**Kick-off: mine-search vehicle**

A naval mine-search squadron needs a torpedo-shaped unmanned underwater vehicle that surveys the seabed, so that divers and crewed ships can stay out of the minefield. We will build 12 a year. The squadron's own technicians will look after them aboard small craft, with hand tools. This is a premium product: a lost vehicle costs more than a dear part.

What it has to do:

- Hull in the 200 mm class, rated for 200 m in sea water, IP68. Trials take place in fresh water.
- At most 2.5 m long, 450 mm wide and 500 mm high on its stand, and 65 kg in air. The stand goes on a flat table.
- 10 hours on a charge at a mean load of 130 W, cruising at 1.5 m/s. The supply is 46.8 V nominal, to suit the squadron's equipment. Charging and data transfer happen with the hull shut.
- Carry the squadron's sensors: two side-scan arrays, each 505 mm long with lead and plug moulded on, one for each side; a forward sonar 80 mm across, working at 750 kHz and 2.1 MHz; and a camera that looks down.
- Exchange messages under water. On the surface, fix its position by satellite and talk by radio.
- Come up by itself if the power, the computer or a seal fails.
- Never start its drives unexpectedly while people handle it.
- Survive handling: 150 N sideways on any fitting that stands up from its back, 100 N sideways on the tip of a control surface, and 4 N m twisting that surface about its own axis.
- Let a technician change a worn battery without taking off the outside sensors.

Processes and suppliers are open. Please come back with a layout and an honest list of what still needs testing.

**Design reasoning**

**What 65 kg and ten hours leave me**

A 200 mm cylinder displaces 31.4 litres per metre. The vehicle must float slightly, so its weight follows its volume, and the 65 kg limit caps the length before the 2.5 m does. I settle on 2,255 mm. That displaces an estimated 57.6 litres, or 59 kg of sea water. Floating by 1% then means 58.5 kg.

Ten hours at 130 W is 1,300 Wh. Packs of 46.8 V and 10.5 Ah hold 490 Wh each. Two would last 7.5 h, three last 11.3 h, so there are three. Sensors, computer, modem and navigation draw about 53 W, which leaves 77 W. I allow 20 N of drag at 1.5 m/s. That is 30 W of useful work, or some 60 W from the battery at half efficiency.

**One dry hull with a flooded nose**

The first choice is between a pressure hull that is also the skin, and small housings inside a flooded fairing. A fairing and its gap would take about 10 mm all round. Over the 1.5 m of parallel hull that loses 19% of 47 litres, about 9 kg of lift, and I have only 2.9 kg of trim weight to give back. So the skin is the pressure hull.

It is 6061-T6 with a 5 mm wall. I design for 40 bar, twice the rated pressure: 4 MPa x 100 / 5 = 80 MPa of hoop stress, against a yield of about 276. Round the depth sensor's 16 mm hole it reaches 3 x 80 - 40 = 200 MPa. The longest plain stretch of that wall, about 190 mm, would buckle only near 20 MPa by the thin-tube formula. Six pieces make up the hull: tail cone, fin section, shoulder, aft, middle and forward sections. At 12 a year they are turned from tube or bar, then milled and drilled, with no casting patterns to pay for. The four larger dry joints have a 40 mm spigot with two O-rings. Their radial M5 screws sit in blind holes on the wet side of the seals, and a dowel allows one position only.

Of the hull, only the nose is flooded. Its shell is printed PA12, which carries no pressure difference. The forward sonar looks through a moulded polyurethane rubber cap, 4 mm thick. At 750 kHz the wavelength is 2 mm, so the wall is two waves thick and has to match water. At 2.1 MHz it is nearly six, and the loss there has still to be measured.

**Getting at the batteries**

Packs fixed in each section would mean opening several joints. I put the packs and most of the electronics on one rack instead, screwed to the forward section: four 10 mm square aluminium rails, acetal discs that bear on the hull, and a sheet deck. Twelve screws at one joint and one section plug free the whole after body, which slides off with arrays, mast and modem still on it. A pack then comes out sideways after four screws and two plugs. The price is nearly a metre of free floor, and a vacuum test afterwards.

The packs lie low. Between the lower rails are 19 places for stainless trim blocks of 190 g, of which 15 are filled. Fresh water is 2.5% lighter: 57.6 x 0.025 = 1.4 kg, so seven or eight blocks come off.

**Fins that take a hand**

A flap at three quarters of the chord would have only about 8 mm of thickness for its hinge, and would still need a drive through the hull. So the whole fin turns, 25° each way. There are four, printed in PA12, 380 mm from tip to tip.

At 1.5 m/s a fin of 0.0107 m² lifts about 12 N. If that acts at mid-chord, 20 mm behind the shaft, it needs 0.24 N m plus seal friction. The servo gives 0.6 N m rated and 1.3 peak.

The handling load decides the shaft. 100 N at the tip acts 122.5 mm above the outer bearing's face: 12.25 N m, or 125 MPa in 10 mm of 316, which yields near 205. With 15.5 mm between the bearing centres, they carry 910 and 810 N, against static ratings of 1,270 and 1,090. Under water the outer bearing takes the sea's push on the shaft instead, 2 MPa x 78.5 mm² = 157 N at 200 m. Shaft, bearings and lip seal form a cartridge that screws in from outside.

A floating coupler joins servo and shaft and takes up their offset. Its slots have 0.10 and 0.05 mm of play on tongues about 6.2 and 7.5 mm long, which lets the fin rock by 1.3° each way. A tighter slot could bind, so the slack stays for now, and steering with it is to be tested. A finger on the coupler meets the servo bracket just short of 30°, so a hand's 4 N m ends there.

**Thruster**

Two contra-rotating propellers would cancel the torque, but need a second shaft and more seals. I take one 107 mm propeller in a duct with 1.5 mm of tip clearance. A frameless motor turns it directly. Cruise needs no more than about 0.5 N m (60 W at 1,100 rpm), against 1.1 rated. Two angular-contact bearings take up to 120 N of thrust, plus the sea's 157 N on a shaft that is also 10 mm thick. Two 40 bar lip seals with oil between them run on a hard-chromed land.

**Coming up without power**

Two solid 316 slugs, 36 x 92 mm and 0.75 kg each, stand in tubes over a hinged hatch in the nose. An electromagnet would drop them whenever the power is off, on deck too. So a permanent magnet holds the hatch, and a coil pulse cancels its field. At worst the slugs and a spring plunger pull with 15 N at the magnet, against an estimated 4 N of residual hold.

The nose controller arms the release below 1 m and fires it when its heartbeat stops. Two slugs give 2 x (748 - 96) g = 1.3 kg of lift, on top of the 0.6 kg the vehicle already floats by.

A bulkhead closes off the tail, where all the moving seals are. It protects the packs and the computer, but a flooded tail takes in more than 5 litres, far beyond the 1.9 kg reserve. A leak probe there must fire the release early.

**Outside fittings, leads and safety**

The hull's crown barely breaks the surface, so a printed mast lifts the antenna about 100 mm above it. 150 N at its top gives about 8 MPa at its root, against some 45 for PA12. Each array lies in a milled rail, with a loop of lead beneath, so its plug can be drawn back while the array stays on.

Inside, the supplies to nose and tail run along the rack's starboard side and the Ethernet leads along its port side. No cable crosses a moving joint. Charge and Ethernet share one connector under a two-screw cover. A magnetic run key works a reed switch through the closed wall. With the run key out, thruster and servos have no supply. But it has to be in at launch, while hands still hold the vehicle. So a second key of the same make, the launch key, sits to starboard and holds a second switch in that supply open. A lanyard, not in the model yet, pulls it out from the boat after all hands have let go. A latch on the power board closes the switch only if it has seen the launch key in place since the run key went in, so a forgotten launch key leaves the drives dead.

**Order of work**

Cartridges and thruster come first, then the tail, forward section and rack. The after body is lowered over the upright rack and the joint closed. After the vacuum test come nose gear, shell, slugs and hatch, then duct, propeller and fins. A tank test sets the trim blocks.

**Check against the memo**

- Size: met. 2,255 x 380 mm, and 444 mm high on two acrylic cradles, which leave 40 mm under the lower fin.
- Mass: 58.5 kg by estimate, to be weighed.
- 200 m and IP68: hull stress met; every seal to be pressure-tested.
- 10 h at 130 W: met with new packs, 11.3 h. Cold cells give less, and how much must be worked out. Below 88% of their capacity it is missed, so the packs have to be changed once a full charge holds less than 1,300 Wh.
- 1.5 m/s: to be tested, and with it the steering with the couplers' slack.
- Charging and data with the hull shut: met.
- Sensors, messages, radio and satellite fix: carried; the sonar cap's loss at 2.1 MHz to be measured, and the antenna's height to be tested in waves.
- Fresh water: met by removing blocks.
- Coming up: provided for a power or computer failure, with the release to be tested wet. Missed for a leak that lets in more than 1.9 kg of water before the vehicle is recovered. Before the design is released, the space that can flood in the tail must shrink below that reserve, and the squadron must decide whether dropping the slugs early is enough for the main hull. The tail measures about 6 litres inside, of which drives, electronics and leads fill some 0.3. So at least 5.7 - 1.9 = 3.8 litres must be taken up there, by foam or by a bulkhead further aft. How that goes round the servos, the motor driver and their leads still has to be worked out, and the model doesn't have it yet.
- Unexpected start: met with the run key out, and at launch until the launch key is pulled, to be proved on the finished power board. From then on the drives can start, so at recovery the run key must be hooked out before anyone takes hold. That stays open: the squadron must say whether a hook is enough or a remote cut-off is needed. A launch key pulled too soon, by a snagged lanyard or in mistake for the run key, frees the drives in people's hands. So it needs a colour and a tag of its own, which the model doesn't have yet, and its lanyard must stay slack until all hands are off. To call off a launch, the run key comes out first.
- Handling: fin shaft, bearings and mast met. The modem guard fails a first sum: 37.5 N per rod over half its 57 mm gives 400 MPa in the 3 mm neck, against 205. Thicker necks, or proof that the clamped shoulders take the load, must come before their test. The printed fin, with under 3 mm of wall beside its shaft, is still to be worked out. Whether the servo gears survive being driven back to the stop is to be tested; if not, the coupler must slip.
- Battery change: the packs are reached with every outside sensor on. Closing the hull again isn't shown: at first the rack stands upright on the bare forward section, but later the nose is in the way. A stand for this must be designed.
- Roll: the righting moment is only about 3.7 N m by estimate. Rated motor torque heels the vehicle about 17° until the fins have flow.
- Cost: not costed.

design.py (build123d, millimetres) builds the pieces and their assembly, and ends with product, the parts list, where each made piece names the folder of its shop programs. Its other words: bodies: what moves as one, the first standing still; joins: how the copies of a body hold; joints: a tree, each at 0 in the pose drawn; after: joints that move first; holds_by: the pair that keeps a setting, or hand, or load; stops: copies that meet at the end of a range; followers: pushed along until they touch; cables: drawn only; order: each copy with the way it comes from, and how far; show: about six seconds of the product at work; comes_out: pulls right out; yearly: how many are made in a year; spec: the ratings, loads, sizes and flows of such a product; drives: what moves each axis; balances: it walks, flies, swims or balances; tolerances: datums, sizes and fits that matter, by piece. Part 1 of 4:

FILE: design.py
"""Mine-search AUV, 200 mm class, on its two display cradles.

Stations x run forward from the tail tip; starboard is -y. Hull and thruster pieces are drawn at their stations about the hull axis.
Fin drives and hull fittings are drawn upright, with z measured from the hull axis, and are then rolled to their side.
"""
import math
from typing import NamedTuple

from build123d import *


FORE, AFT, UP, DOWN, PORT, STARBOARD = (1, 0, 0), (-1, 0, 0), (0, 0, 1), (0, 0, -1), (0, 1, 0), (0, -1, 0)
BASE = (Align.CENTER, Align.CENTER, Align.MIN)
ALONG_Z = Plane((0, 0, 0), x_dir=UP, z_dir=PORT)  # half sections of pieces that are turned about z

# ---------------------------------------------------------------- standard sizes
PITCH = {3: 0.5, 4: 0.7, 5: 0.8, 8: 1.25}  # ISO 261 coarse
CLEARANCE = {3: 3.4, 4: 4.5, 5: 5.5, 8: 9, 10: 11, 24: 26}  # ISO 273 medium
SUNK_HEAD = {3: 6.72, 4: 8.96, 5: 11.2}  # ISO 10642
CAP_HEAD = {3: 5.5, 4: 7, 5: 8.5}  # ISO 4762
BUTTON_HEAD = {3: 5.7, 4: 7.6}  # ISO 7380
KEY = {3: 2, 4: 2.5, 5: 3}
NUT_FLATS, NUT_H = {3: 5.5, 8: 13, 10: 16, 24: 36}, {3: 2.4, 8: 6.8, 10: 5, 24: 12}  # ISO 4032, and thin nuts from M10
E_CLIP = {6: (12, 0.7), 8: (16, 1)}  # DIN 6799: outside and thickness, by groove
SUNK = 0.2  # countersunk heads lie this far under the skin
GROOVE_WIDTH = {1: 1.4, 1.5: 2, 2: 2.7, 2.5: 3.4, 3.5: 4.8}  # ISO 3601 housings, by cord
SQUEEZED = 0.8  # groove depth over cord
PIN_GRIP = 0.02  # a pressed pin's hole is reamed this much under size
DRILL_POINT = math.tan(math.radians(90 - 118 / 2))


class Arc(NamedTuple):
    """Between two corners of a contour: an arc that bulges away from the axis."""
    radius: float


class Drilled(NamedTuple):
    at: tuple
    along: tuple
    d: float
    depth: float  # of the full diameter
    tap: float = 0
    tap_depth: float = 0
    sink: float = 0
    reamed: bool = False


def tapped(at, along, m, engaged):
    """A tapped hole for a screw that enters by `engaged`."""
    return Drilled(at, along, m - PITCH[m], engaged + 3.4 * PITCH[m], m, engaged + 1.7 * PITCH[m])


def tapped_through(at, along, m, wall):
    return Drilled(at, along, m - PITCH[m], wall + 4 * PITCH[m], m, wall + 2.2 * PITCH[m])


def clear(at, along, m, wall, sunk=False):
    return Drilled(at, along, CLEARANCE[m], wall + 1, sink=(SUNK_HEAD[m] + 2 * SUNK) * sunk)


def raised(holes, by):
    """Countersunk holes measured from further out, for a face that slopes."""
    return [h._replace(at=tuple(Vector(h.at) - Vector(h.along) * by), depth=h.depth + by, sink=h.sink + 2 * by) for h in holes]


def rolled(point, angle):
    """The point turned about the hull axis; 90 degrees take the top to starboard."""
    x, y, z = point
    sin, cos = math.sin(math.radians(angle)), math.cos(math.radians(angle))
    return x, y * cos - z * sin, y * sin + z * cos


def radial(x, r, angle):
    """Mouth and direction of a hole that points at the hull axis."""
    return rolled((x, 0, r), angle), rolled(DOWN, angle)


def circle(r, count, first=0):
    return [(r * math.cos(a := math.radians(first + 360 * k / count)), r * math.sin(a)) for k in range(count)]


def corners(a, b):
    return [(i * a, j * b) for i in (-1, 1) for j in (-1, 1)]


def rise(r, y):
    """Height of a circle of radius r at y from its middle."""
    return math.sqrt(r * r - y * y)


def groove(middle, d, cord, inside=False):
    """An O-ring groove (from, to, root diameter) that seals on diameter d."""
    return middle - GROOVE_WIDTH[cord] / 2, middle + GROOVE_WIDTH[cord] / 2, d + (2 if inside else -2) * SQUEEZED * cord


# Contours of turned pieces are lists of (station, diameter) or (station, diameter, chamfer).

# ---------------------------------------------------------------- hull lines
AXIS_Z = 230
HULL_D = 200
HULL_R = HULL_D / 2
BORE_D = 190  # 5 mm wall for 40 bar, twice the pressure at the rated depth of 200 m
NOSE_TIP, NOSE_LENGTH = 2255, 200
CONE_X, CONE_D, CONE_SLOPE, BLEND_R = 120, 56, 0.3, 750
BLEND_TO = CONE_X + (HULL_D - CONE_D) / 2 / CONE_SLOPE + BLEND_R * math.tan(math.atan(CONE_SLOPE) / 2)
BLEND_FROM = BLEND_TO - BLEND_R * math.sin(math.atan(CONE_SLOPE))
TAPE_FROM, TAPE_TO, TAPE_T = 328, 351, 0.2


def tail_d(x):
    return CONE_D + 2 * CONE_SLOPE * (x - CONE_X) if x < BLEND_FROM else HULL_D - 2 * (BLEND_R - rise(BLEND_R, BLEND_TO - x))


# ---------------------------------------------------------------- section joints
RING_A, RING_B, RING_C, RING_D = 545, 985, 1630, 1990  # rings of radial screws
RING_ANGLES = range(15, 360, 30)
RING_TAIL, TAIL_ANGLES = 342, [22.5 + 45 * k for k in range(8)]  # under the tape
RING_SCREW_M, RING_SCREW_L = 5, 12
SCREW_SET = 11  # from seam to screws
SEAM_CONE, SEAM_TAIL, SEAM_A, SEAM_B, SEAM_C, SEAM_D = 215, RING_TAIL - SCREW_SET, RING_A - SCREW_SET, RING_B - SCREW_SET, RING_C + SCREW_SET, RING_D - SCREW_SET
SPIGOT_D, TAIL_SPIGOT_D, SPIGOT_L, SPIGOT_BORE = 188, 164, 40, 164  # spigots, sockets and seal lands are anodised
SEAL_STEP = 2  # the seal land is this much smaller, so that the O-rings clear the screw holes
HULL_CORD, SPIGOT_RINGS = 3.5, (23.5, 31.5)
TAIL_SCREW_R = tail_d(RING_TAIL - SUNK_HEAD[RING_SCREW_M] / 2) / 2
JOINT_PIN_ANGLE, JOINT_PIN_SET, JOINT_PIN_D, JOINT_PIN_L = 180, 7, 4, 10  # a dowel in each spigot lets the sections go together one way only
JOINT_SLOT = (JOINT_PIN_D + 0.1, JOINT_PIN_SET + 3)  # width and length
PRY_ANGLES, PRY_NOTCH, NOTCH_R = (JOINT_PIN_ANGLE, 330), (12, 3), 2  # blades twisted in two notches start a joint off its O-rings


def spigot(seam, way, d):
    land = d - SEAL_STEP - 0.2
    return [(seam + way * s, across) for s, across in ((0, d - 0.2), (16.5, d - 0.2), (17.5, land), (SPIGOT_L - 3, land), (SPIGOT_L, land - 2.2))][::way]


def socket(seam, way, d):
    return [(seam + way * s, across) for s, across in ((0, d + 1.6), (0.8, d), (18, d), (20.8, d - SEAL_STEP), (SPIGOT_L + 2, d - SEAL_STEP))][::way]


def spigot_grooves(seam, way, d):
    return [groove(seam + way * s, d - SEAL_STEP, HULL_CORD) for s in SPIGOT_RINGS]


def ring_holes(x, r=HULL_R, d=SPIGOT_D, angles=RING_ANGLES):
    return [clear(*radial(x, r, a), RING_SCREW_M, r - d / 2, sunk=True) for a in angles]


def ring_taps(x, r=HULL_R, d=SPIGOT_D, angles=RING_ANGLES):
    """Blind, and on the wet side of the O-rings."""
    return [tapped(*radial(x, d / 2, a), RING_SCREW_M, RING_SCREW_L + SUNK - r + d / 2) for a in angles]


def joint_pin_hole(seam, way, d=SPIGOT_D, depth=JOINT_PIN_L / 2 + 2):
    return Drilled(*radial(seam + way * JOINT_PIN_SET, d / 2, JOINT_PIN_ANGLE), JOINT_PIN_D - PIN_GRIP, depth, reamed=True)


JOINT_PIN_HOLES = {"Fin section": joint_pin_hole(SEAM_TAIL, 1, TAIL_SPIGOT_D), "Tail shoulder": joint_pin_hole(SEAM_A, 1), "Aft section": joint_pin_hole(SEAM_B, 1), "Forward section": joint_pin_hole(SEAM_C, -1)}
NOSE_PIN_HOLE = joint_pin_hole(SEAM_D, 1, depth=JOINT_PIN_L)

# ---------------------------------------------------------------- bonding
# Anodising insulates, so a lead inside the hull ties each section, the thruster and the front bulkhead to the anodes. Its lugs are screwed to bare spots in the dry.
BOND_ANGLE, BOND_SCREW_L, BOND_LUG_D, BOND_LUG_T, BARREL_SET, BARREL_D, BARREL_L = 45, 6, 6, 0.8, 5.5, 3.5, 7


def bond_tap(x, r, way):
    return tapped(rolled((x, 0, r), BOND_ANGLE), way, 3, BOND_SCREW_L - BOND_LUG_T)


# ---------------------------------------------------------------- bulkheads and their trays
AFT_BULKHEAD_X, FRONT_BULKHEAD_X = 538, 1936  # aft faces
BULKHEAD_D, BULKHEAD_T, BULKHEAD_RINGS = 156, 22, (6.5, 15.5)
LEDGE_D, LEDGE_T, DOWEL_R = 136, 10, 72
COLLAR_M, COLLAR_PITCH, COLLAR_T, COLLAR_NOSE = 160, 2, 14, 4  # the thread is packed with marine anti-seize paste
COLLAR_END = BULKHEAD_T + COLLAR_T
BULKHEAD_OUT = [(0, BULKHEAD_D - 0.15, 1), (BULKHEAD_T, BULKHEAD_D - 0.15, 1)]
BULKHEAD_GROOVES = [groove(x, BULKHEAD_D, HULL_CORD) for x in BULKHEAD_RINGS]
COLLAR_OUT = [(0, BULKHEAD_D - 2, 0.5), (COLLAR_NOSE, BULKHEAD_D - 2), (COLLAR_NOSE, COLLAR_M, 1.3), (COLLAR_T, COLLAR_M, 1.3)]
COLLAR_IN = [(0, LEDGE_D, 0.5), (COLLAR_T, LEDGE_D, 0.5)]
COLLAR_HOLES = [Drilled((COLLAR_T, y, z), AFT, 5, 6) for y, z in circle(73, 4)]  # for a pin spanner
PORT_M, PORT_PITCH = 14, 1
AFT_PORTS = POWER_PORT, SIGNAL_PORT, VENT_PORT = (-20, -44), (20, 44), (-20, 44)  # the vent lets the vacuum test, the relief valve and the desiccant reach the tail
SENSOR_PORTS = {"altimeter": (-8, 54), "forward sonar": (19, 52), "camera": (44, 35)}  # each wet unit has its own connector, and comes off with its lead and plug
MAGNET_PORT, RELIEF_PORT = (50, -14), (30, -46)
FRONT_PORTS = [*SENSOR_PORTS.values(), MAGNET_PORT, RELIEF_PORT]
ANODES, ANODE_D, ANODE_T = [(0, -50), (-30, -44)], 24, 10  # each lies on a bare seat, and its screw in a bare thread
FRAME_SCREWS = [(y, z) for y in (-22, 22) for z in (-12, 30)]
TRAY_L, TRAY_W, TRAY_T, TRAY_FLANGE, SHEET_R = 140, 110, 2, 22, 2
TRAY_SCREWS = [(-49, 14), (49, 14)]
TRAY_MIDDLE = -80
TRAY_UNIT, TRAY_UNIT_SCREWS = (90, 66, 24), corners(30, 40)
CONVERTER_SOCKETS = {"supply": -26.5, "navigation": -16, "controller": -5.5, "altimeter": 5.5, "forward sonar": 16, "camera": 26.5}
BULKHEAD_HOLES = [*(tapped((0, y, z), FORE, 4, 8) for y, z in TRAY_SCREWS), Drilled((0, 0, DOWEL_R), FORE, 3.1, 5)]
BULKHEAD_BOND_R = 58
BULKHEAD_BOND = bond_tap(0, BULKHEAD_BOND_R, FORE)
FRONT_FACE_HOLES = [tapped((BULKHEAD_T, y, z), AFT, 4, 8) for y, z in FRAME_SCREWS] + [tapped((BULKHEAD_T, y, z), AFT, 4, 6) for y, z in ANODES]


def bulkhead_seat(x):
    """Ledge, sealing bore, lead-in, thread relief and collar thread."""
    relief = COLLAR_M + 0.4
    return [(x - LEDGE_T, LEDGE_D, 1), (x, LEDGE_D, 0.5), (x, BULKHEAD_D), (x + 19, BULKHEAD_D), (x + BULKHEAD_T, BULKHEAD_D + 2), (x + BULKHEAD_T, relief),
            (x + BULKHEAD_T + COLLAR_NOSE, relief), (x + BULKHEAD_T + COLLAR_NOSE, COLLAR_M), (x + COLLAR_END, COLLAR_M)]


def dowel_seat(x):
    return Drilled((x, 0, DOWEL_R), AFT, 3 - PIN_GRIP, 6, reamed=True)


# ---------------------------------------------------------------- thruster
CAP_D, HUB_FROM, HUB_TO = 37, 37, 68
DUCT_AFT, DUCT_FRONT = 33, 88
DUCT_SKIN = [(DUCT_AFT, 58), (42, 58.5), (55, 63), (70, 68.5), (82, 71), (DUCT_FRONT, 68.5), (83, 62.5), (75, 57), (66, 55)]  # (station, radius)
THROAT_D, THROAT_FROM = 110, 44
STRUT_X, STRUT_CHORD, STRUT_T, STRUT_TO, STRUT_BLEND, STRUT_ANGLES = 78, 15, 5, 66, 1.2, range(45, 360, 90)
DUCT_HUB_D, DUCT_HUB_FROM, DUCT_HUB_TO, DUCT_SCREW_X = 54, 69, 90, 75
PROP_D, PROP_PITCH, PROP_X, BLADES = THROAT_D - 3, 107, 55, 3
BLADE, BLADE_EDGE = [(12, 23, 5), (28, 36, 4), (42, 47, 3), (56, 56, 2.4)], 1  # radius, chord, thickness
DRIVE_PIN_X, DRIVE_PIN_D, DRIVE_PIN_L = 64, 4, 24
MOTOR_D = 48
# Inside the thruster
CARRIER_FROM, CARRIER_FLANGE, HOUSING_FROM, CARRIER_D = 70, 82, 88, 30
SHAFT_D, ROTOR_SEAT_D, STEADY_D, SHAFT_FROM, SHAFT_TO = 10, 8, 6, 9, 213.5
THRUST_X, THRUST_D, THRUST_W = 100, 26, 8  # two 7000 angular-contact bearings
THRUST_TO = THRUST_X + 2 * THRUST_W
OUTER_SEAL, INNER_SEAL, SEAL_W = (72, 20), (88, 18), 5  # station, diameter; the lips run on hard chrome
SEAL_WASHER_X, SEAL_WASHER_T = OUTER_SEAL[0] + SEAL_W, 2  # backs the outer seal against the sea
ROTOR_FROM, STACK_FROM, STACK_TO, WINDING, STATOR_D, STATOR_BORE = 123, 134, 196, 6, 42, 25
ROTOR_FLAT, ROTOR_TO, ROTOR_CLIP, ROTOR_HUB_D = 3.5, 204.5, 6, 12  # the rotor slides on to a flat behind a clip, so that shaft and bearings can be renewed
MOTOR_FLANGE_X, BELL_X, BELL_TO, MOTOR_FLANGE_D, STEADY_X, STEADY_W = 206, 212, 217, 68, 208, 5
BELL_SCREWS, LEAD_R, LEAD_BUSH_D = circle(29, 6), 16, 7
PHASE_HOLE, HALL_HOLE = circle(LEAD_R, 4, 45)[2:]
CARRIER_SCREWS, DUCT_SCREWS, OIL_PLUG_ANGLE = circle(19.5, 4), circle(19.5, 4, 45), 22.5
CARRIER_RING_X = 92
CAP_OUT = [(0, CAP_D, 3), (HUB_FROM, CAP_D, 0.3)]
CAP_FLOOR = HUB_FROM - 12
CAP_IN = [(CAP_FLOOR, 0), (CAP_FLOOR, 20), (HUB_FROM, 20, 0.5)]
CAP_HOLE = tapped((CAP_FLOOR, 0, 0), AFT, 8, CAP_FLOOR - SHAFT_FROM)
CAP_LOCK_X, CAP_LOCK_L = HUB_FROM - 6, 10  # a set screw on a flat of the lock nut keeps the cap from unscrewing
CAP_LOCK = tapped_through(*radial(CAP_LOCK_X, CAP_D / 2, 180), 3, (CAP_D - 20) / 2)
CARRIER_OUT = [(CARRIER_FROM, CARRIER_D, 0.5), (CARRIER_FLANGE, CARRIER_D), (CARRIER_FLANGE, MOTOR_D - 0.1, 0.5), (HOUSING_FROM, MOTOR_D - 0.1, 0.3), (HOUSING_FROM, THRUST_D - 0.05), (THRUST_X, THRUST_D - 0.05, 0.5)]
CARRIER_IN = [(CARRIER_FROM, OUTER_SEAL[1], 0.8), (SEAL_WASHER_X + SEAL_WASHER_T, OUTER_SEAL[1]), (SEAL_WASHER_X + SEAL_WASHER_T, INNER_SEAL[1], 0.4), (INNER_SEAL[0] + SEAL_W, INNER_SEAL[1]),
              (INNER_SEAL[0] + SEAL_W, 12), (96, 12), (96, 21), (THRUST_X, 21, 0.3)]
CARRIER_GROOVES = [groove(CARRIER_RING_X, THRUST_D, 1.5)]
CARRIER_T = HOUSING_FROM - CARRIER_FLANGE
CARRIER_HOLES = [*(clear((CARRIER_FLANGE, y, z), FORE, 3, CARRIER_T, sunk=True) for y, z in CARRIER_SCREWS), *(tapped_through((CARRIER_FLANGE, y, z), FORE, 3, CARRIER_T) for y, z in DUCT_SCREWS),
                 Drilled(*radial(CARRIER_FLANGE + CARRIER_T / 2, MOTOR_D / 2, OIL_PLUG_ANGLE), 2.5, 16, 3, 6)]
HOUSING_OUT = [(HOUSING_FROM, MOTOR_D - 0.12, 0.8), (MOTOR_FLANGE_X, MOTOR_D - 0.12), (MOTOR_FLANGE_X, MOTOR_FLANGE_D, 0.8), (BELL_X, MOTOR_FLANGE_D, 0.5)]
HOUSING_IN = [(HOUSING_FROM, THRUST_D, 0.8), (THRUST_TO, THRUST_D), (THRUST_TO, 22), (124, 22), (124, STATOR_D - 2), (STACK_FROM, STATOR_D - 2), (STACK_FROM, STATOR_D), (BELL_X, STATOR_D, 0.8)]
HOUSING_HOLES = [*(tapped((HOUSING_FROM, y, z), FORE, 3, 6.2) for y, z in CARRIER_SCREWS), *(clear((BELL_X, y, z), AFT, 4, BELL_X - MOTOR_FLANGE_X) for y, z in BELL_SCREWS)]
BELL_OUT = [(STEADY_X, STATOR_D - 0.05, 0.5), (BELL_X, STATOR_D - 0.05), (BELL_X, MOTOR_FLANGE_D, 0.5), (BELL_TO, MOTOR_FLANGE_D, 0.5)]
BELL_IN = [(STEADY_X, 13, 0.4), (STEADY_X + 5.5, 13), (STEADY_X + 5.5, 10), (BELL_TO, 10, 0.3)]  # the 686 bearing floats by 0.5
BELL_BOND = bond_tap(BELL_TO, LEAD_R, AFT)  # end bell, motor housing and tail cone are clamped together on bare, dry faces
BELL_HOLES = [*(clear((BELL_TO, y, z), AFT, 4, BELL_TO - BELL_X) for y, z in BELL_SCREWS), *(Drilled((BELL_TO, y, z), AFT, LEAD_BUSH_D, 10) for y, z in (PHASE_HOLE, HALL_HOLE)), BELL_BOND]
SHAFT_OUT = [(SHAFT_FROM, 8, 0.8), (HUB_FROM + 3, 8), (HUB_FROM + 3, SHAFT_D, 0.8), (THRUST_X - 3, SHAFT_D), (THRUST_X - 3, 14, 0.3), (THRUST_X, 14, 0.3), (THRUST_X, SHAFT_D),
             (ROTOR_FROM, SHAFT_D, 0.5), (ROTOR_FROM, ROTOR_SEAT_D - 0.04), (STEADY_X, ROTOR_SEAT_D - 0.04, 0.3), (STEADY_X, STEADY_D), (SHAFT_TO, STEADY_D, 0.4)]
SHAFT_RELIEFS = [(HUB_FROM, HUB_FROM + 3, 6.3), (THRUST_TO - 0.5, THRUST_TO + 1, 9)]
ROTOR_GROOVES = [(ROTOR_TO, ROTOR_TO + E_CLIP[ROTOR_CLIP][1] + 0.05, ROTOR_CLIP)]
SHAFT_HOLES = [Drilled((DRIVE_PIN_X, 0, SHAFT_D / 2), DOWN, DRIVE_PIN_D - PIN_GRIP, SHAFT_D + 2, reamed=True)]

# ---------------------------------------------------------------- tail cone and fin section
SCALLOP_R, SCALLOP_W, SCALLOP_X, SCALLOP_ANGLES = 51, 8, 207, range(0, 360, 36)
CONE_SCREWS = [rolled((0, 0, SCALLOP_R), a)[1:] for a in SCALLOP_ANGLES]
CONE_SPIGOT_D, CONE_TO, CONE_CORD, CONE_RINGS, MOTOR_RINGS = 84, 237, 2.5, (222, 229), (137, 147)
CONE_OUT = [(CONE_X, CONE_D, 1), (SEAM_CONE, tail_d(SEAM_CONE), 0.3), (SEAM_CONE, CONE_SPIGOT_D - 0.15), (CONE_TO - 2, CONE_SPIGOT_D - 0.15), (CONE_TO, CONE_SPIGOT_D - 1.5)]
CONE_IN = [(CONE_X, MOTOR_D, 0.5), (MOTOR_FLANGE_X, MOTOR_D, 0.8), (MOTOR_FLANGE_X, MOTOR_FLANGE_D + 2), (CONE_TO, MOTOR_FLANGE_D + 2, 0.8)]
CONE_GROOVES = [groove(x, CONE_SPIGOT_D, CONE_CORD) for x in CONE_RINGS]
MOTOR_GROOVES = [groove(x, MOTOR_D, CONE_CORD, inside=True) for x in MOTOR_RINGS]
CONE_HOLES = [clear((SCALLOP_X, y, z), FORE, 3, SEAM_CONE - SCALLOP_X) for y, z in CONE_SCREWS]
MOTOR_TAPS = [tapped((MOTOR_FLANGE_X, y, z), AFT, 4, 9) for y, z in BELL_SCREWS]

FIN_X, FIN_ANGLES = 285, (0, 90, 180, 270)
FIN_NAMES = ("upper rudder", "starboard plane", "lower rudder", "port plane")
FIN_SET = (0, -5, 0, 5)
FIN_THROW, FIN_STOP = 25, 30
FIN_TIP, FIN_TRAIL, FIN_TIP_LEAD, FIN_ROOT_LEAD = 190, -66, 14, 38
FIN_ROOT_AFT, FIN_ROOT_FRONT, FIN_THICK, FIN_EDGE = 61, 89, 0.16, 1.2
FIN_HOLE_D, FIN_SCREW_Z, FIN_SLOT_L, FIN_SLOT_DEPTH = 8.5, 130, 16, 20
# Fin drive. From the sea inward: acetal top plate with a shaft O-ring, outer bearing packed with grease, lip seal, inner bearing, Oldham coupler, servo
FIN_SHAFT_D, FIN_COLLAR_D, FIN_STUB_D, FIN_SHAFT_TO = 10, 12, 9, 115  # 125 MPa with 100 N on the fin's tip
FIN_PIN_Z, FIN_PIN_D, FIN_PIN_L = 88, 4, 24  # lies along the chord, where bending doesn't load its hole
CARTRIDGE_D, CARTRIDGE_M, CARTRIDGE_PITCH, CARTRIDGE_FROM, CARTRIDGE_SEAT, CARTRIDGE_TO, CARTRIDGE_RING_Z = 28, 25, 1, 46, 57, 74.5, 59.5  # tightened to 10 N m
MOUTH_D, MOUTH_Z, MOUTH_LEAD = 30, 72, 0.7  # the seat's O-ring lead-in lies under the lowest point of the sloping skin
INNER_BEARING_Z, INNER_BEARING_D = CARTRIDGE_FROM, 20  # 699: 810 N with 100 N on the fin's tip, static rating 1090 N
OUTER_BEARING_Z, OUTER_BEARING_D = 61.5, 22  # 6900: 910 N, static rating 1270 N
FIN_BEARING_W, LIP_SEAL_Z, LIP_SEAL_D = 6, 56, 18
INNER_BEARING_TO, TOP_PLATE_FROM = INNER_BEARING_Z + FIN_BEARING_W, OUTER_BEARING_Z + FIN_BEARING_W
TOP_PLATE_M, TOP_PLATE_PITCH, TOP_PLATE_Z, PLATE_RING_Z, SHAFT_RING_Z, FIN_CORD, PLATE_CORD = 24, 0.75, 71.3, 68.8, 71.7, 1.5, 1
PLATE_RELIEF_Z, SHIM_T, FIN_CLIP = TOP_PLATE_Z - 0.8, 0.3, 8
CLIP_Z = INNER_BEARING_Z - SHIM_T - E_CLIP[FIN_CLIP][1]
SPANNER_SLOT = (3, 1.5)
CARTRIDGE_OUT = [(CARTRIDGE_FROM, CARTRIDGE_M, 0.7), (CARTRIDGE_SEAT, CARTRIDGE_M), (CARTRIDGE_SEAT, CARTRIDGE_D - 0.12, 0.4), (CARTRIDGE_TO, CARTRIDGE_D - 0.12, 0.8)]
INNER_SEAT_D, OUTER_SEAT_D = INNER_BEARING_D - 0.01, OUTER_BEARING_D - 0.01  # N7; the bearings' journals are ground to k5
CARTRIDGE_IN = [(CARTRIDGE_FROM, INNER_SEAT_D, 0.3), (INNER_BEARING_TO, INNER_SEAT_D), (INNER_BEARING_TO, 17), (INNER_BEARING_TO + 0.5, 17), (INNER_BEARING_TO + 0.5, 10.6), (LIP_SEAL_Z, 10.6),
                (LIP_SEAL_Z, LIP_SEAL_D), (OUTER_BEARING_Z, LIP_SEAL_D, 0.4), (OUTER_BEARING_Z, OUTER_SEAT_D), (PLATE_RELIEF_Z - 1, OUTER_SEAT_D), (PLATE_RELIEF_Z, TOP_PLATE_M - TOP_PLATE_PITCH),
                (PLATE_RELIEF_Z, TOP_PLATE_M), (CARTRIDGE_TO, TOP_PLATE_M)]
CARTRIDGE_GROOVES = [(CARTRIDGE_SEAT - 2, CARTRIDGE_SEAT, CARTRIDGE_M - 1.4), groove(CARTRIDGE_RING_Z, CARTRIDGE_D, FIN_CORD)]
CARTRIDGE_RELIEF = [(PLATE_RELIEF_Z, TOP_PLATE_Z, TOP_PLATE_M + 0.2)]
CARTRIDGE_MOUTH = [(CARTRIDGE_SEAT, CARTRIDGE_D), (MOUTH_Z - MOUTH_LEAD / math.tan(math.radians(30)), CARTRIDGE_D), (MOUTH_Z, CARTRIDGE_D + 2 * MOUTH_LEAD), (MOUTH_Z, MOUTH_D), (HULL_R, MOUTH_D)]
FIN_COLLAR_TO = TOP_PLATE_FROM + 1
TOP_PLATE_OUT = [(TOP_PLATE_FROM, OUTER_BEARING_D - 0.1, 0.2), (TOP_PLATE_Z, OUTER_BEARING_D - 0.1), (TOP_PLATE_Z, TOP_PLATE_M, 0.25), (CARTRIDGE_TO, TOP_PLATE_M, 0.4)]
TOP_PLATE_IN = [(TOP_PLATE_FROM, 17.5), (TOP_PLATE_FROM + 0.4, 17.5), (TOP_PLATE_FROM + 0.4, FIN_COLLAR_D + 1), (FIN_COLLAR_TO + 0.4, FIN_COLLAR_D + 1), (FIN_COLLAR_TO + 0.4, FIN_SHAFT_D + 0.2, 0.3),
                (CARTRIDGE_TO, FIN_SHAFT_D + 0.2)]
TOP_PLATE_GROOVES, TOP_PLATE_INNER_GROOVES = [groove(PLATE_RING_Z, OUTER_BEARING_D, PLATE_CORD)], [groove(SHAFT_RING_Z, FIN_SHAFT_D, FIN_CORD, inside=True)]
TOP_PLATE_HOLES = [Drilled((x, y, CARTRIDGE_TO), DOWN, 2, 2.5) for x, y in circle(8.5, 2)]  # blind, for a pin spanner
SERVO_AFT, SERVO_FRONT, SERVO_W, SERVO_FROM, SERVO_TO, SERVO_LUG, SERVO_SCREWS, SERVO_SHAFT_D = -9, 27, 15, 8, 35, 7, (-13, 31), 8
# The coupler floats on two crossed tongues, the servo's and the fin shaft's, and takes up 1 mm of offset each way; its finger is the fin's hard stop.
TONGUE_T, TONGUE_L, END_PLAY = 5, 3.5, 0.2
SERVO_SLOT_W, SHAFT_SLOT_W, FLANK_TOLERANCE = TONGUE_T + 0.1, TONGUE_T + 0.05, 0.012  # the servo's bought flats need more room than the shaft's gauged tongue
COUPLER_D, COUPLER_FROM, COUPLER_SLOT_L, COUPLER_SLOT_R, COUPLER_LEAD = 19, SERVO_TO + 2 * END_PLAY, 13.5, 2, 0.4
COUPLER_MIDDLE, COUPLER_TO = COUPLER_FROM + TONGUE_L, COUPLER_FROM + 2 * TONGUE_L
FINGER_W, FINGER_L, FINGER_FROM = 5, 23.5, 37.2  # the bracket's screws pass under it
FIN_SHAFT_FROM, SEAL_LAND_D = COUPLER_MIDDLE + END_PLAY, FIN_SHAFT_D - 0.05  # the outer bearing passes over the seal land without scoring it
FIN_SHAFT_OUT = [(FIN_SHAFT_FROM, FIN_STUB_D, 0.4), (INNER_BEARING_TO + 0.5, FIN_STUB_D), (LIP_SEAL_Z - 1, SEAL_LAND_D), (OUTER_BEARING_Z, SEAL_LAND_D), (OUTER_BEARING_Z, FIN_SHAFT_D), (TOP_PLATE_FROM, FIN_SHAFT_D),
                 (TOP_PLATE_FROM, FIN_COLLAR_D), (FIN_COLLAR_TO, FIN_COLLAR_D), (FIN_COLLAR_TO, FIN_SHAFT_D), (FIN_SHAFT_TO, FIN_SHAFT_D, 0.8)]
FIN_SHAFT_GROOVES = [(CLIP_Z - 0.05, INNER_BEARING_Z - SHIM_T, FIN_CLIP)]
FIN_SHAFT_HOLE = tapped((0, 0, FIN_SHAFT_TO), DOWN, 3, 5)
FIN_PIN_HOLE = Drilled((FIN_SHAFT_D / 2, 0, FIN_PIN_Z), AFT, FIN_PIN_D - PIN_GRIP, FIN_SHAFT_D + 2, reamed=True)
SERVO_WALL_X, SERVO_ROOM_TO = 250, 304
BRACKET_T, BRACKET_W, BRACKET_TOP, BRACKET_FRONT, BRACKET_FOOT, BRACKET_SCREWS = 2, 32, 26, 38, 40, [(-12, 34), (12, 34)]
STOP_TAB_Y, STOP_TAB_L, STOP_NOTCH_Z, STOP_TAB_TOP = BRACKET_W / 2 + SHEET_R, 48, FINGER_FROM - 0.6, 44
STOP_GAP = 2 * (STOP_TAB_Y * math.tan(math.radians(FIN_STOP)) + FINGER_W / 2 / math.cos(math.radians(FIN_STOP)))
TAIL_ANODE_X, TAIL_ANODE_ANGLE, TAIL_ANODE_Z = 275, 225, 63  # sunk between the lower rudder and the port plane
FIN_SECTION_OUT = [(SEAM_CONE, tail_d(SEAM_CONE), 0.3), (BLEND_FROM, tail_d(BLEND_FROM)), Arc(BLEND_R), (SEAM_TAIL, tail_d(SEAM_TAIL)), *spigot(SEAM_TAIL, 1, TAIL_SPIGOT_D)]
FIN_SECTION_IN = [(SEAM_CONE, CONE_SPIGOT_D + 1.8), (SEAM_CONE + 2.5, CONE_SPIGOT_D), (CONE_TO + 1, CONE_SPIGOT_D), (CONE_TO + 1, 60, 1), (SERVO_WALL_X, 60, 1), (SERVO_WALL_X, 100), (SERVO_ROOM_TO, 100, 1),
                  (SERVO_ROOM_TO, 138), (350, 138), (355, 148), (SEAM_TAIL + SPIGOT_L, 148, 1)]
FIN_SECTION_BOND = bond_tap(SERVO_ROOM_TO, 60, AFT)
FIN_SECTION_HOLES = [*(tapped((SEAM_CONE, y, z), FORE, 3, 8) for y, z in CONE_SCREWS), *(tapped(rolled((SERVO_WALL_X, y, z), a), AFT, 3, 6) for a in FIN_ANGLES for y, z in BRACKET_SCREWS),
                     *ring_taps(RING_TAIL, TAIL_SCREW_R, TAIL_SPIGOT_D, TAIL_ANGLES), JOINT_PIN_HOLES["Fin section"], FIN_SECTION_BOND]
TAIL_ANODE_TAP = tapped(*radial(TAIL_ANODE_X, TAIL_ANODE_Z, TAIL_ANODE_ANGLE), 4, 6)

# ---------------------------------------------------------------- modem, mast, depth sensor, Doppler log
MODEM_X, FOOT_D, FOOT_RIM, FOOT_TOP_D, FOOT_TOP = 843, 108, 102, 70, 113
TRANSDUCER_D, TRANSDUCER_TOP = 50, 166
GUARD_D, GUARD_BORE, GUARD_Z, GUARD_T, ROD_D, GUARD_R = 70, 54, 170, 3, 6, 31
RODS, FOOT_SCREWS, FOOT_SCREW_Z = circle(GUARD_R, 4, 45), circle(GUARD_R, 4), 109
MODEM_SCREWS = circle(62, 10)
MODEM_BORE_D, MODEM_SEAT, MODEM_SEAT_Z = 174, (140, 116), 60  # a backing plate inside the hull
STEM_NUT_Z, STEM_NUT_ROOM = 74, 80  # the stems pass their seats with play and take a nut, so that only the seal bore locates them
STEM_D, STEM_M, STEM_PITCH, STEM_STEP, STEM_RINGS, STEM_CORD = 30, 24, 1.5, 87.5, (90.5, 94.5), 2  # the O-rings seal in the hull wall
STEM_LEAD_IN = [(97, STEM_D), (HULL_R + 1, STEM_D + 8 * math.tan(math.radians(30)))]
FOOT_OUT = [(80, FOOT_D), (FOOT_RIM, FOOT_D), (FOOT_TOP, FOOT_TOP_D)]
FOOT_IN = [(80, STEM_D + 0.5), (FOOT_TOP, STEM_D + 0.5, 0.5)]
FOOT_TAPS = [tapped((x, y, FOOT_TOP), DOWN, 4, 7) for x, y in RODS]
ROD_OUT = [(FOOT_TOP - 7, 4, 0.5), (FOOT_TOP, 4), (FOOT_TOP, ROD_D), (GUARD_Z, ROD_D, 0.3)]
ROD_RELIEF = [(FOOT_TOP - 1.5, FOOT_TOP, 3)]
ROD_HOLE = tapped((0, 0, GUARD_Z), DOWN, 3, 5.2)
ROD_TOMMY_HOLE = Drilled((ROD_D / 2, 0, GUARD_Z - 14), AFT, 2, ROD_D + 1)  # to screw it in by
GUARD_HOLES = [clear((x, y, GUARD_Z + GUARD_T), DOWN, 3, GUARD_T, sunk=True) for x, y in RODS]
MAST_X, MAST_TOP, MAST_ROOT, MAST_TIP, MAST_WALL, MAST_EDGE = 1190, 212, (81, 32), (73, 27), 2.5, 3
MAST_FOOT, MAST_FOOT_TOP, MAST_SCREWS, MAST_SCREW_Z, MAST_VENT_Z = (116, 42), 111, corners(50, 13), 107, 201
ANTENNA_M, ANTENNA_PITCH, ANTENNA_SEAT, ANTENNA_BASE_D = 10, 1, 99, 20
ANTENNA_TOP, LENS_D, LENS_TOP = MAST_TOP - 8, 12, MAST_TOP + 2  # the strobe's lens looks out through the mast's cap
DEPTH_X, DEPTH_HEAD_D, DEPTH_SCREWS = 1865, 16, circle(20, 4)
DEPTH_SEAT, DEPTH_SEAT_Z, DEPTH_FACE, DEPTH_RING_Z, DEPTH_CORD = (56, 56), 76, 93, 97, 1.5  # the O-ring seals in the hull wall
DEPTH_BORE = Drilled(*radial(DEPTH_X, HULL_R, 0), DEPTH_HEAD_D, 9, sink=DEPTH_HEAD_D + 2, reamed=True)
DEPTH_STEM_Z = DEPTH_SEAT_Z - NUT_H[ANTENNA_M] - 2
LOG_X, LOG_D, LOG_FACE, LOG_L, LOG_BODY_D, LOG_SCREWS, LOG_RING_D = 1682, 66, 91, 40, 40, circle(28, 4, 45), 44  # on the keel
LOG_LAND_TO, LOG_FLANGE = LOG_X + 42, 2  # the hull is left thick round the log
INS_X, INS, INS_SCREWS, INS_DOWELS = 1775, (50, 44, 30), corners(18, 27), [(0, -27), (0, 27)]
INS_SEAT, INS_SEAT_Z = (70, 70), 81

# ---------------------------------------------------------------- charge connector, vacuum port and run key, in the thick wall on the port side
SERVICE_X, SERVICE_ANGLE, SERVICE_FACE, SERVICE_SPOT_D = 1688, 270, 94, 30
SERVICE_PORTS = CHARGE_X, VACUUM_X = SERVICE_X - 20, SERVICE_X + 20
COVER_BASE, COVER_CROWN, COVER_FROM, COVER_TOP, COVER_WALL = (90, 62), (66, 28), 92, 123, 3
COVER_SCREWS, COVER_SCREW_Z = [(0, -21), (0, 21)], 105
RUN_KEY_ANGLE, RUN_KEY_D, RUN_KEY_FLOOR, RUN_KEY_RING_Z, RUN_KEY_CORD, KEY_MAGNET = 305, 20, 88, 94.5, 2, (10, 5)  # the vehicle runs only while the key is in; its O-ring holds it there
RUN_KEY_POCKET = [(RUN_KEY_FLOOR, RUN_KEY_D), (HULL_R - 2.5, RUN_KEY_D), (HULL_R + 1, RUN_KEY_D + 7 * math.tan(math.radians(30)))]
RUN_KEY_OUT = [(RUN_KEY_FLOOR, RUN_KEY_D - 0.4, 0.8), (HULL_R + 1, RUN_KEY_D - 0.4), (HULL_R + 1, 26), (HULL_R + 4, 26, 1.5)]
SWITCH_X = SERVICE_X - 8  # one blade of the reed lies under the magnet
KEY_NAMES, KEY_ANGLES = ("run key", "launch key"), (RUN_KEY_ANGLE, 55)  # the launch key is the same piece, to starboard: the drives stay dead until its lanyard pulls it out


def skin_holes(x, spots, m, bore):
    """Countersunk radial holes for the screws of a seat inside the hull."""
    return [clear(*radial(x + u, HULL_R, -math.degrees(math.asin(v / HULL_R))), m, HULL_R - bore / 2, sunk=True) for u, v in spots]


def seat_taps(spots, m, length, bore):
    return [tapped(*radial(u, bore / 2, -math.degrees(math.asin(v / HULL_R))), m, length + SUNK - HULL_R + bore / 2) for u, v in spots]


def hull_taps(x, spots, m, tip, roll=0, face=None):
    """Blind holes for the parallel screws of a fitting, whose tips reach down to `tip`."""
    return [tapped(rolled((x + u, v, top := face or rise(HULL_R, v)), roll), rolled(DOWN, roll), m, top - tip) for u, v in spots]


MODEM_HOLES, MODEM_TAPS = skin_holes(MODEM_X, MODEM_SCREWS, 4, MODEM_BORE_D), seat_taps(MODEM_SCREWS, 4, 20, MODEM_BORE_D)
DEPTH_HOLES, DEPTH_TAPS = skin_holes(DEPTH_X, DEPTH_SCREWS, 3, BORE_D), seat_taps(DEPTH_SCREWS, 3, 12, BORE_D)
LOG_TAPS = hull_taps(LOG_X, LOG_SCREWS, 3, LOG_FACE + LOG_FLANGE - 8, 180, LOG_FACE)
INS_HOLES = [*(tapped((x, y, INS_SEAT_Z), UP, 3, 5) for x, y in INS_SCREWS), *(Drilled((x, y, INS_SEAT_Z), UP, 3 - PIN_GRIP, 7, reamed=True) for x, y in INS_DOWELS)]
SERVICE_HOLES = [*(Drilled(*radial(x, SERVICE_FACE, SERVICE_ANGLE), PORT_M - PORT_PITCH, 17, PORT_M, 15) for x in SERVICE_PORTS),
                 *hull_taps(SERVICE_X, COVER_SCREWS, 4, COVER_SCREW_Z - 16, SERVICE_ANGLE)]

# ---------------------------------------------------------------- side-scan sonar
SONAR_ANGLES = (120, 240)  # the port side mirrors the starboard one
SONAR_X, SONAR_L, SONAR_W, SONAR_TAB, SONAR_TOP = 1100, 540, 28, 118, 133.5
ARRAY_L, ARRAY_W, ARRAY_FLOOR, ARRAY_FACE = 505, 24, 119, 136
SONAR_SCREWS, ARRAY_SCREWS, ARRAY_SCREW_Z = corners(262, 9), (-210, -70, 70, 170), 110
LEAD_Z, GLAND_D, GLAND_L = 111.5, 10, 16
PLUG_D, PLUG_WAIST = 21, (1468, 1478)
# The array comes with its lead and plug moulded on. The lead lies in an open slot, and a loop of it under the array lets the plug be drawn back
LEAD_SLOT_W, ARRAY_LEAD_D, PLUG_NOSE, PLUG_TRAVEL = GLAND_D + 0.6, 2.5, 12, 15
LEAD_POCKET, LEAD_POCKET_R = (182, 250, 22, LEAD_Z - LEAD_SLOT_W / 2), 8  # from, to, width, floor
ELBOW_X, ELBOW_AFT, ELBOW_NOSE, ELBOW_FRONT, ELBOW_W, ELBOW_BODY_D = 1534, -16, 12, 33, 34, 20
ELBOW_FACE, ELBOW_PLATE, ELBOW_SCREWS = 98.5, 102.5, [*((x, y) for x in (-9, 8) for y in (-13.5, 13.5)), (26, 0)]
ELBOW_M, ELBOW_PITCH, ELBOW_PORT, ELBOW_RING_D, ELBOW_CORD = 12, 1, 10, 14, 2
PLUG_FACE, PLUG_END = (ELBOW_X + ELBOW_AFT - x for x in (PLUG_WAIST[0], SONAR_X + SONAR_L / 2 + GLAND_L))  # aft of the elbow
ELBOW_HOLES = [Drilled((0, 0, ELBOW_FACE), UP, LEAD_BUSH_D, LEAD_Z - ELBOW_FACE), Drilled((ELBOW_AFT, 0, LEAD_Z), FORE, ELBOW_M - ELBOW_PITCH, 19, ELBOW_M, 9)]

# ---------------------------------------------------------------- rack
# Each disc bears on a land or frame of the hull. The sections are lowered over the rack while it stands upright on the forward section; the frames' flanks lead the discs in.
DISC_X, DISC_T, DISC_PLAY, HORN_Y, HORN_TOP = (760, 995, 1195, 1397), 10, 0.4, 56, 48
RIB_D = 170
DISC_D, BATTERY_DISC_D = SPIGOT_BORE - DISC_PLAY, RIB_D - DISC_PLAY  # the aft two, and the forward two
DISC_WINDOWS, DISC_WINDOW_D = [(-28, -22), (28, -22)], 40
DISC_NOTCHES, DISC_NOTCH_R = [rolled((0, 0, DISC_D / 2), a)[1:] for a in SONAR_ANGLES], 14  # the array leads pass here as the section slides on

RACK_PLATE_T, RACK_PLATE_D, RACK_PLATE_SCREWS = 6, 182, circle(86, 4, 45)
RACK_FROM, RACK_TO = DISC_X[0] - DISC_T / 2, SEAM_C - SPIGOT_L - RACK_PLATE_T
BAYS, BATTERY, BATTERY_PLUG, CELL, CELL_PITCH = (878, 1095, 1295, 1498), (156, 96, 70), (70, 34), (18, 65), 19
BATTERY_X = BAYS[:3]  # each pack stands on the lower rails, and slides out sideways under an upper one
BATTERY_SCREWS = corners(3 * CELL_PITCH, 1.5 * CELL_PITCH)  # each insert stands in the gap between four cells
RAIL, UPPER_RAIL, LOWER_RAIL = 10, (70, 15), (BATTERY_SCREWS[-1][1], -66)  # square bar, and its middle (y, z)
BATTERY_Z = LOWER_RAIL[1] + RAIL / 2
DECK_FROM, DECK_Z, DECK_T, DECK_W = 772, UPPER_RAIL[1] + RAIL / 2, 3, 150
DECK_TOP = DECK_Z + DECK_T
DECK_SCREW_X = (790, 970, 1170, 1370, 1570)
# Trim: blocks of 190 g lie between the lower rails, in 19 places on both sides of the centre of buoyancy. Their number sets the buoyancy, by 0.3% each,
# and their places set the pitch: one block moved by one place gives 1 degree, and from end to end 1.4 N m.
# As drawn the vehicle floats level by 1% in sea water. For fresh water seven or eight blocks come off.
WEIGHT, WEIGHT_TOP, WEIGHT_PITCH = (35, 46, 15), RAIL / 2 - 0.5, 38  # the top is measured from the screws
WEIGHT_PLACES = [x + k * WEIGHT_PITCH for x in BAYS for k in range(-2, 3)][:-1]
EMPTY_PLACES = (5, 9, 13, 17)
WEIGHT_X = [x for k, x in enumerate(WEIGHT_PLACES) if k not in EMPTY_PLACES]
WEIGHT_TAPS = [tapped((x, 0, 0), PORT, 4, 6) for x in (-WEIGHT_PITCH / 4, WEIGHT_PITCH / 4)]
RESERVE_X, RESERVE_Y, RESERVE, RESERVE_SOCKETS = 940, -14, (72, 44, 22), (-14, 14)
COMPUTER_X, COMPUTER, SOCKET_ROW = 1080, (110, 76, 40), 10
DATA_SOCKETS = {"forward sonar": -28, "camera": -14, "altimeter": 0, "navigation": 14, "shore": 28}  # the computer's upper row
LOWER_SOCKETS = {"antenna": -28, "tail bus": -14, "modem": 0}
SONAR_UNIT_X, SONAR_UNIT, SONAR_SOCKET_Y = 1432, (100, 72, 28), 14
MODEM_STACK_X, MODEM_STACK, MODEM_SOCKET_Y = 1452, (80, 72, 34), 24  # hangs under the deck, with its feet beside those of the sonar unit
# Every lead between the rack and the hull aft of joint C passes the section plug, which lies open once that joint is drawn 100 apart.
SECTION_PLUG_X, SECTION_PLUG = 1570, (30, 72, 20)
SECTION_PINS = {"starboard array": -29, "bond": -22, "tail power": -15, "transducer": -7, "antenna": 0, "tail bus": 7, "leak 1": 13, "leak 2": 16, "leak 3": 19, "port array": 29}
UNIT_FLANGE, UNIT_BASE, UNIT_FOOT, SOCKET_L, CONNECTOR_L = 9, 3, 10, 6, 24
DESICCANT_X, DESICCANT_Y, DESICCANT = 845, -36, (90, 44, 24)
LEAK_X = (480, 600, 940, 1305, 1885)  # the aft section has a probe in the bilge at each end
BOARD_T, STANDOFF_L, STANDOFF_D = 1.6, 10, 4.2
POWER_BOARD_X, POWER_BOARD, POWER_BOARD_SCREWS = 1285, (130, 90), corners(60, 40)
POWER_PLUGS = {"battery 1": (-44, 35), "battery 2": (-24, 35), "battery 3": (-4, 35), "charge": (50, -8), "tail": (-44, -35), "rack": (-24, -35), "nose": (-4, -35), "switch": (16, 38), "stop": (30, 38),
               "leak": (46, 38), "launch": (16, -38), "gauge 1": (58, -31), "gauge 2": (58, -23.5), "gauge 3": (58, -16)}
CONTROLLER, CONTROLLER_SCREWS = (100, 92), corners(45, 41)
CONTROLLER_PLUGS = {"supply": (42, -10), "bus": (42, 12), "channel 1": (-41, 16.5), "channel 2": (-41, 5.5), "channel 3": (-41, -5.5), "channel 4": (-41, -16.5), "thrust": (-26, 26), "leak": (-12, 26),
                    "magnet": (28, 26), "reserve": (32, 40), "depth": (-28, -39)}


def unit_screws(size):
    return corners(size[0] / 2 - 8, size[1] / 2 + UNIT_FLANGE / 2)


DECK_UNITS = [(RESERVE_X, RESERVE_Y, RESERVE), (COMPUTER_X, 0, COMPUTER), (SONAR_UNIT_X, 0, SONAR_UNIT), (SECTION_PLUG_X, 0, SECTION_PLUG)]
DECK_TAPS = [*(tapped_through((x + u, y + v, DECK_TOP), DOWN, 3, DECK_T) for x, y, size in DECK_UNITS for u, v in unit_screws(size)),
             *(tapped_through((MODEM_STACK_X + u, v, DECK_Z), UP, 3, DECK_T) for u, v in unit_screws(MODEM_STACK))]
DECK_STANDOFFS = [(POWER_BOARD_X + x, y) for x, y in POWER_BOARD_SCREWS]
DECK_WINDOWS = [(POWER_BOARD_X, 104, 64), (SONAR_UNIT_X, 70, 60), (1522, 36, 64)]  # station, length, width; they save top weight, and the last passes the modem's leads
DECK_LEAD_HOLES, GROMMET_D = [(x + BATTERY_PLUG[0], BATTERY_PLUG[1]) for x in BATTERY_X], 18  # the grommets pass the packs' XT30 plugs
TRAY_STANDOFFS = [(TRAY_MIDDLE + x, y) for x, y in CONTROLLER_SCREWS]
TRAY_NUTS = [(TRAY_MIDDLE + x, y) for x, y in TRAY_UNIT_SCREWS]
TRAY_HOLES = [Drilled((x, y, 0), DOWN, STANDOFF_D, TRAY_T + 1) for x, y in TRAY_STANDOFFS + TRAY_NUTS]
DECK_HOLES = DECK_TAPS + [Drilled((x, y, DECK_TOP), DOWN, STANDOFF_D, DECK_T + 1) for x, y in DECK_STANDOFFS]
RAIL_END_TAP = tapped((RACK_TO, 0, 0), AFT, 4, 10)
UPPER_RAIL_HOLES = [RAIL_END_TAP, *(clear((x, RAIL / 2, 0), STARBOARD, 4, RAIL) for x in DISC_X), *(tapped_through((x, 0, RAIL / 2), DOWN, 4, RAIL) for x in DECK_SCREW_X)]
LOWER_RAIL_HOLES = [RAIL_END_TAP, *(clear((x, 0, RAIL / 2), DOWN, 4, RAIL) for x in DISC_X),
                    *(clear((x + u, 0, RAIL / 2), DOWN, 4, RAIL) for x in BATTERY_X for u, v in BATTERY_SCREWS[::2]),
                    *(clear((x + tap.at[0], RAIL / 2, 0), STARBOARD, 4, RAIL) for x in WEIGHT_PLACES for tap in WEIGHT_TAPS)]
RAIL_ENDS = [(s * y, z) for y, z in (UPPER_RAIL, LOWER_RAIL) for s in (-1, 1)]
DISC_TAPS = [*(tapped((0, s * (UPPER_RAIL[0] - RAIL / 2), UPPER_RAIL[1]), (0, -s, 0), 4, 10) for s in (-1, 1)), *(tapped((0, s * LOWER_RAIL[0], BATTERY_Z), UP, 4, 10) for s in (-1, 1))]

# ---------------------------------------------------------------- hull sections
RIBS = [(MAST_X + MAST_SCREWS[0][0], 12), (MAST_X, 18), (MAST_X - MAST_SCREWS[0][0], 12), (SONAR_X - SONAR_SCREWS[0][0], 12), (DISC_X[3], 6), (ELBOW_X + 8, 48)]  # station, width
RIB_FLANK = (BORE_D - RIB_D) / 2
LAND_FACE_X, RIB_FACE_X = RACK_FROM - 7, RIBS[0][0] - 11  # two square flanks, for bonding lugs
SHOULDER_BONDS = [bond_tap(AFT_BULKHEAD_X - LEDGE_T, 73, FORE), bond_tap(SEAM_A + SPIGOT_L, 85, AFT)]
AFT_BOND, MIDDLE_BOND, FORWARD_BOND = bond_tap(LAND_FACE_X, 88, FORE), bond_tap(RIB_FACE_X, 90, FORE), bond_tap(FRONT_BULKHEAD_X - LEDGE_T, 73, FORE)
SHOULDER_OUT = [(SEAM_TAIL, tail_d(SEAM_TAIL)), Arc(BLEND_R), (BLEND_TO, HULL_D), (SEAM_A, HULL_D, 0.3), *spigot(SEAM_A, 1, SPIGOT_D)]
SHOULDER_IN = [*socket(SEAM_TAIL, 1, TAIL_SPIGOT_D), (381, 176), (420, 186), (465, BORE_D), (AFT_BULKHEAD_X - LEDGE_T, BORE_D, 4), *bulkhead_seat(AFT_BULKHEAD_X)]
SHOULDER_HOLES = [*raised(ring_holes(RING_TAIL, TAIL_SCREW_R, TAIL_SPIGOT_D, TAIL_ANGLES), 2.5), *ring_taps(RING_A), dowel_seat(AFT_BULKHEAD_X), JOINT_PIN_HOLES["Tail shoulder"], *SHOULDER_BONDS]
AFT_OUT = [(SEAM_A, HULL_D, 0.3), (SEAM_B, HULL_D, 0.3), *spigot(SEAM_B, 1, SPIGOT_D)]
DISC_LAND_TO, MODEM_LAND_TO, SPIGOT_LAND = RACK_FROM + DISC_T, MODEM_X + 72, SEAM_B - 5
AFT_IN = [*socket(SEAM_A, 1, SPIGOT_D), (SEAM_A + 46, BORE_D), (LAND_FACE_X, BORE_D), (LAND_FACE_X, SPIGOT_BORE, 1.5), (DISC_LAND_TO, SPIGOT_BORE), (DISC_LAND_TO + 5, MODEM_BORE_D), (MODEM_LAND_TO, MODEM_BORE_D),
          (MODEM_LAND_TO + 8, BORE_D), (SPIGOT_LAND - 13, BORE_D), (SPIGOT_LAND, SPIGOT_BORE), (SEAM_B + SPIGOT_L, SPIGOT_BORE, 4)]
AFT_HOLES = [*ring_holes(RING_A), *ring_taps(RING_B), *MODEM_HOLES, *hull_taps(MODEM_X, FOOT_SCREWS[::2], 4, FOOT_SCREW_Z - 16), *hull_taps(MODEM_X, FOOT_SCREWS[1::2], 4, FOOT_SCREW_Z - 20),
             *(h for a in SONAR_ANGLES for h in hull_taps(SONAR_X, SONAR_SCREWS[:2], 4, SONAR_TAB - 25, a)), JOINT_PIN_HOLES["Aft section"], AFT_BOND]
MIDDLE_OUT = [(SEAM_B, HULL_D, 0.3), (SEAM_C, HULL_D, 0.3)]
RIB_LINE = [p for x, w in RIBS for p in ((x - w / 2 - RIB_FLANK, BORE_D), (x - w / 2, RIB_D), (x + w / 2, RIB_D), (x + w / 2 + RIB_FLANK, BORE_D))]
MIDDLE_IN = [*socket(SEAM_B, 1, SPIGOT_D), (SEAM_B + 46, BORE_D), (RIB_FACE_X, BORE_D), (RIB_FACE_X, RIB_D, 1.5), *RIB_LINE[2:], (SEAM_C - 46, BORE_D), *socket(SEAM_C, -1, SPIGOT_D)]
MIDDLE_HOLES = [*ring_holes(RING_B), *ring_holes(RING_C), *hull_taps(MAST_X, MAST_SCREWS, 4, MAST_SCREW_Z - 16), Drilled(*radial(MAST_X, ANTENNA_SEAT, 0), ANTENNA_M - ANTENNA_PITCH, 19, ANTENNA_M, 17),
                *(h for a in SONAR_ANGLES for h in (*hull_taps(SONAR_X, SONAR_SCREWS[2:], 4, SONAR_TAB - 25, a), *hull_taps(ELBOW_X, ELBOW_SCREWS, 3, ELBOW_PLATE - 10, a, ELBOW_FACE),
                                                    Drilled(*radial(ELBOW_X, ELBOW_FACE, a), ELBOW_PORT, 16))), MIDDLE_BOND]
NOSE_SPIGOT_TO, NOSE_SPIGOT_BORE = SEAM_D + 2 * SCREW_SET, 174
FORWARD_OUT = [*spigot(SEAM_C, -1, SPIGOT_D), (SEAM_C, HULL_D, 0.3), (SEAM_D, HULL_D, 0.3), (SEAM_D, SPIGOT_D - 0.6), (NOSE_SPIGOT_TO, SPIGOT_D - 0.6, 1)]
FORWARD_IN = [(SEAM_C - SPIGOT_L, SPIGOT_BORE, 0.5), (LOG_LAND_TO, SPIGOT_BORE), (LOG_LAND_TO + 13, BORE_D), (FRONT_BULKHEAD_X - LEDGE_T, BORE_D, 4), *bulkhead_seat(FRONT_BULKHEAD_X),
              (FRONT_BULKHEAD_X + COLLAR_END, NOSE_SPIGOT_BORE), (NOSE_SPIGOT_TO, NOSE_SPIGOT_BORE, 1)]
FORWARD_HOLES = [*ring_taps(RING_C), *(tapped_through(*radial(RING_D, SPIGOT_D / 2, a), RING_SCREW_M, (SPIGOT_D - NOSE_SPIGOT_BORE) / 2) for a in RING_ANGLES), *DEPTH_HOLES, DEPTH_BORE, *LOG_TAPS,
                 *(tapped((SEAM_C - SPIGOT_L, y, z), FORE, 4, 6) for y, z in RACK_PLATE_SCREWS), dowel_seat(FRONT_BULKHEAD_X), *SERVICE_HOLES, JOINT_PIN_HOLES["Forward section"], NOSE_PIN_HOLE, FORWARD_BOND]

# ---------------------------------------------------------------- flooded nose
NOSE_WALL = 4
NOSE_HOLES = [(2156, 180, 6), (2010, 0, 4), (2065, 0, 4)]  # a drain in the keel and two vents on the crown: station, angle, diameter
WINDOW_FROM, WINDOW_TO = 2168, 2180  # the sonar's window is bonded flush on to this lap, and has the shell's colour
WINDOW_LAP, WINDOW_GLUE = [(WINDOW_FROM, 161), (WINDOW_TO, 152)], 0.1
FRAME_X, FRAME_TO, FRAME_W, FRAME_Z, FRAME_T = FRONT_BULKHEAD_X + BULKHEAD_T, 2200, 104, 16, 8
TUBES, TUBE_D, TUBE_WALL, TUBE_SOCKET = [(2045, -24), (2045, 24)], 42, 2, 20
HATCH_Z, HATCH_FROM, HATCH_TO, HATCH_W, HATCH_GAP = -80, 2021, 2096, 94, 1
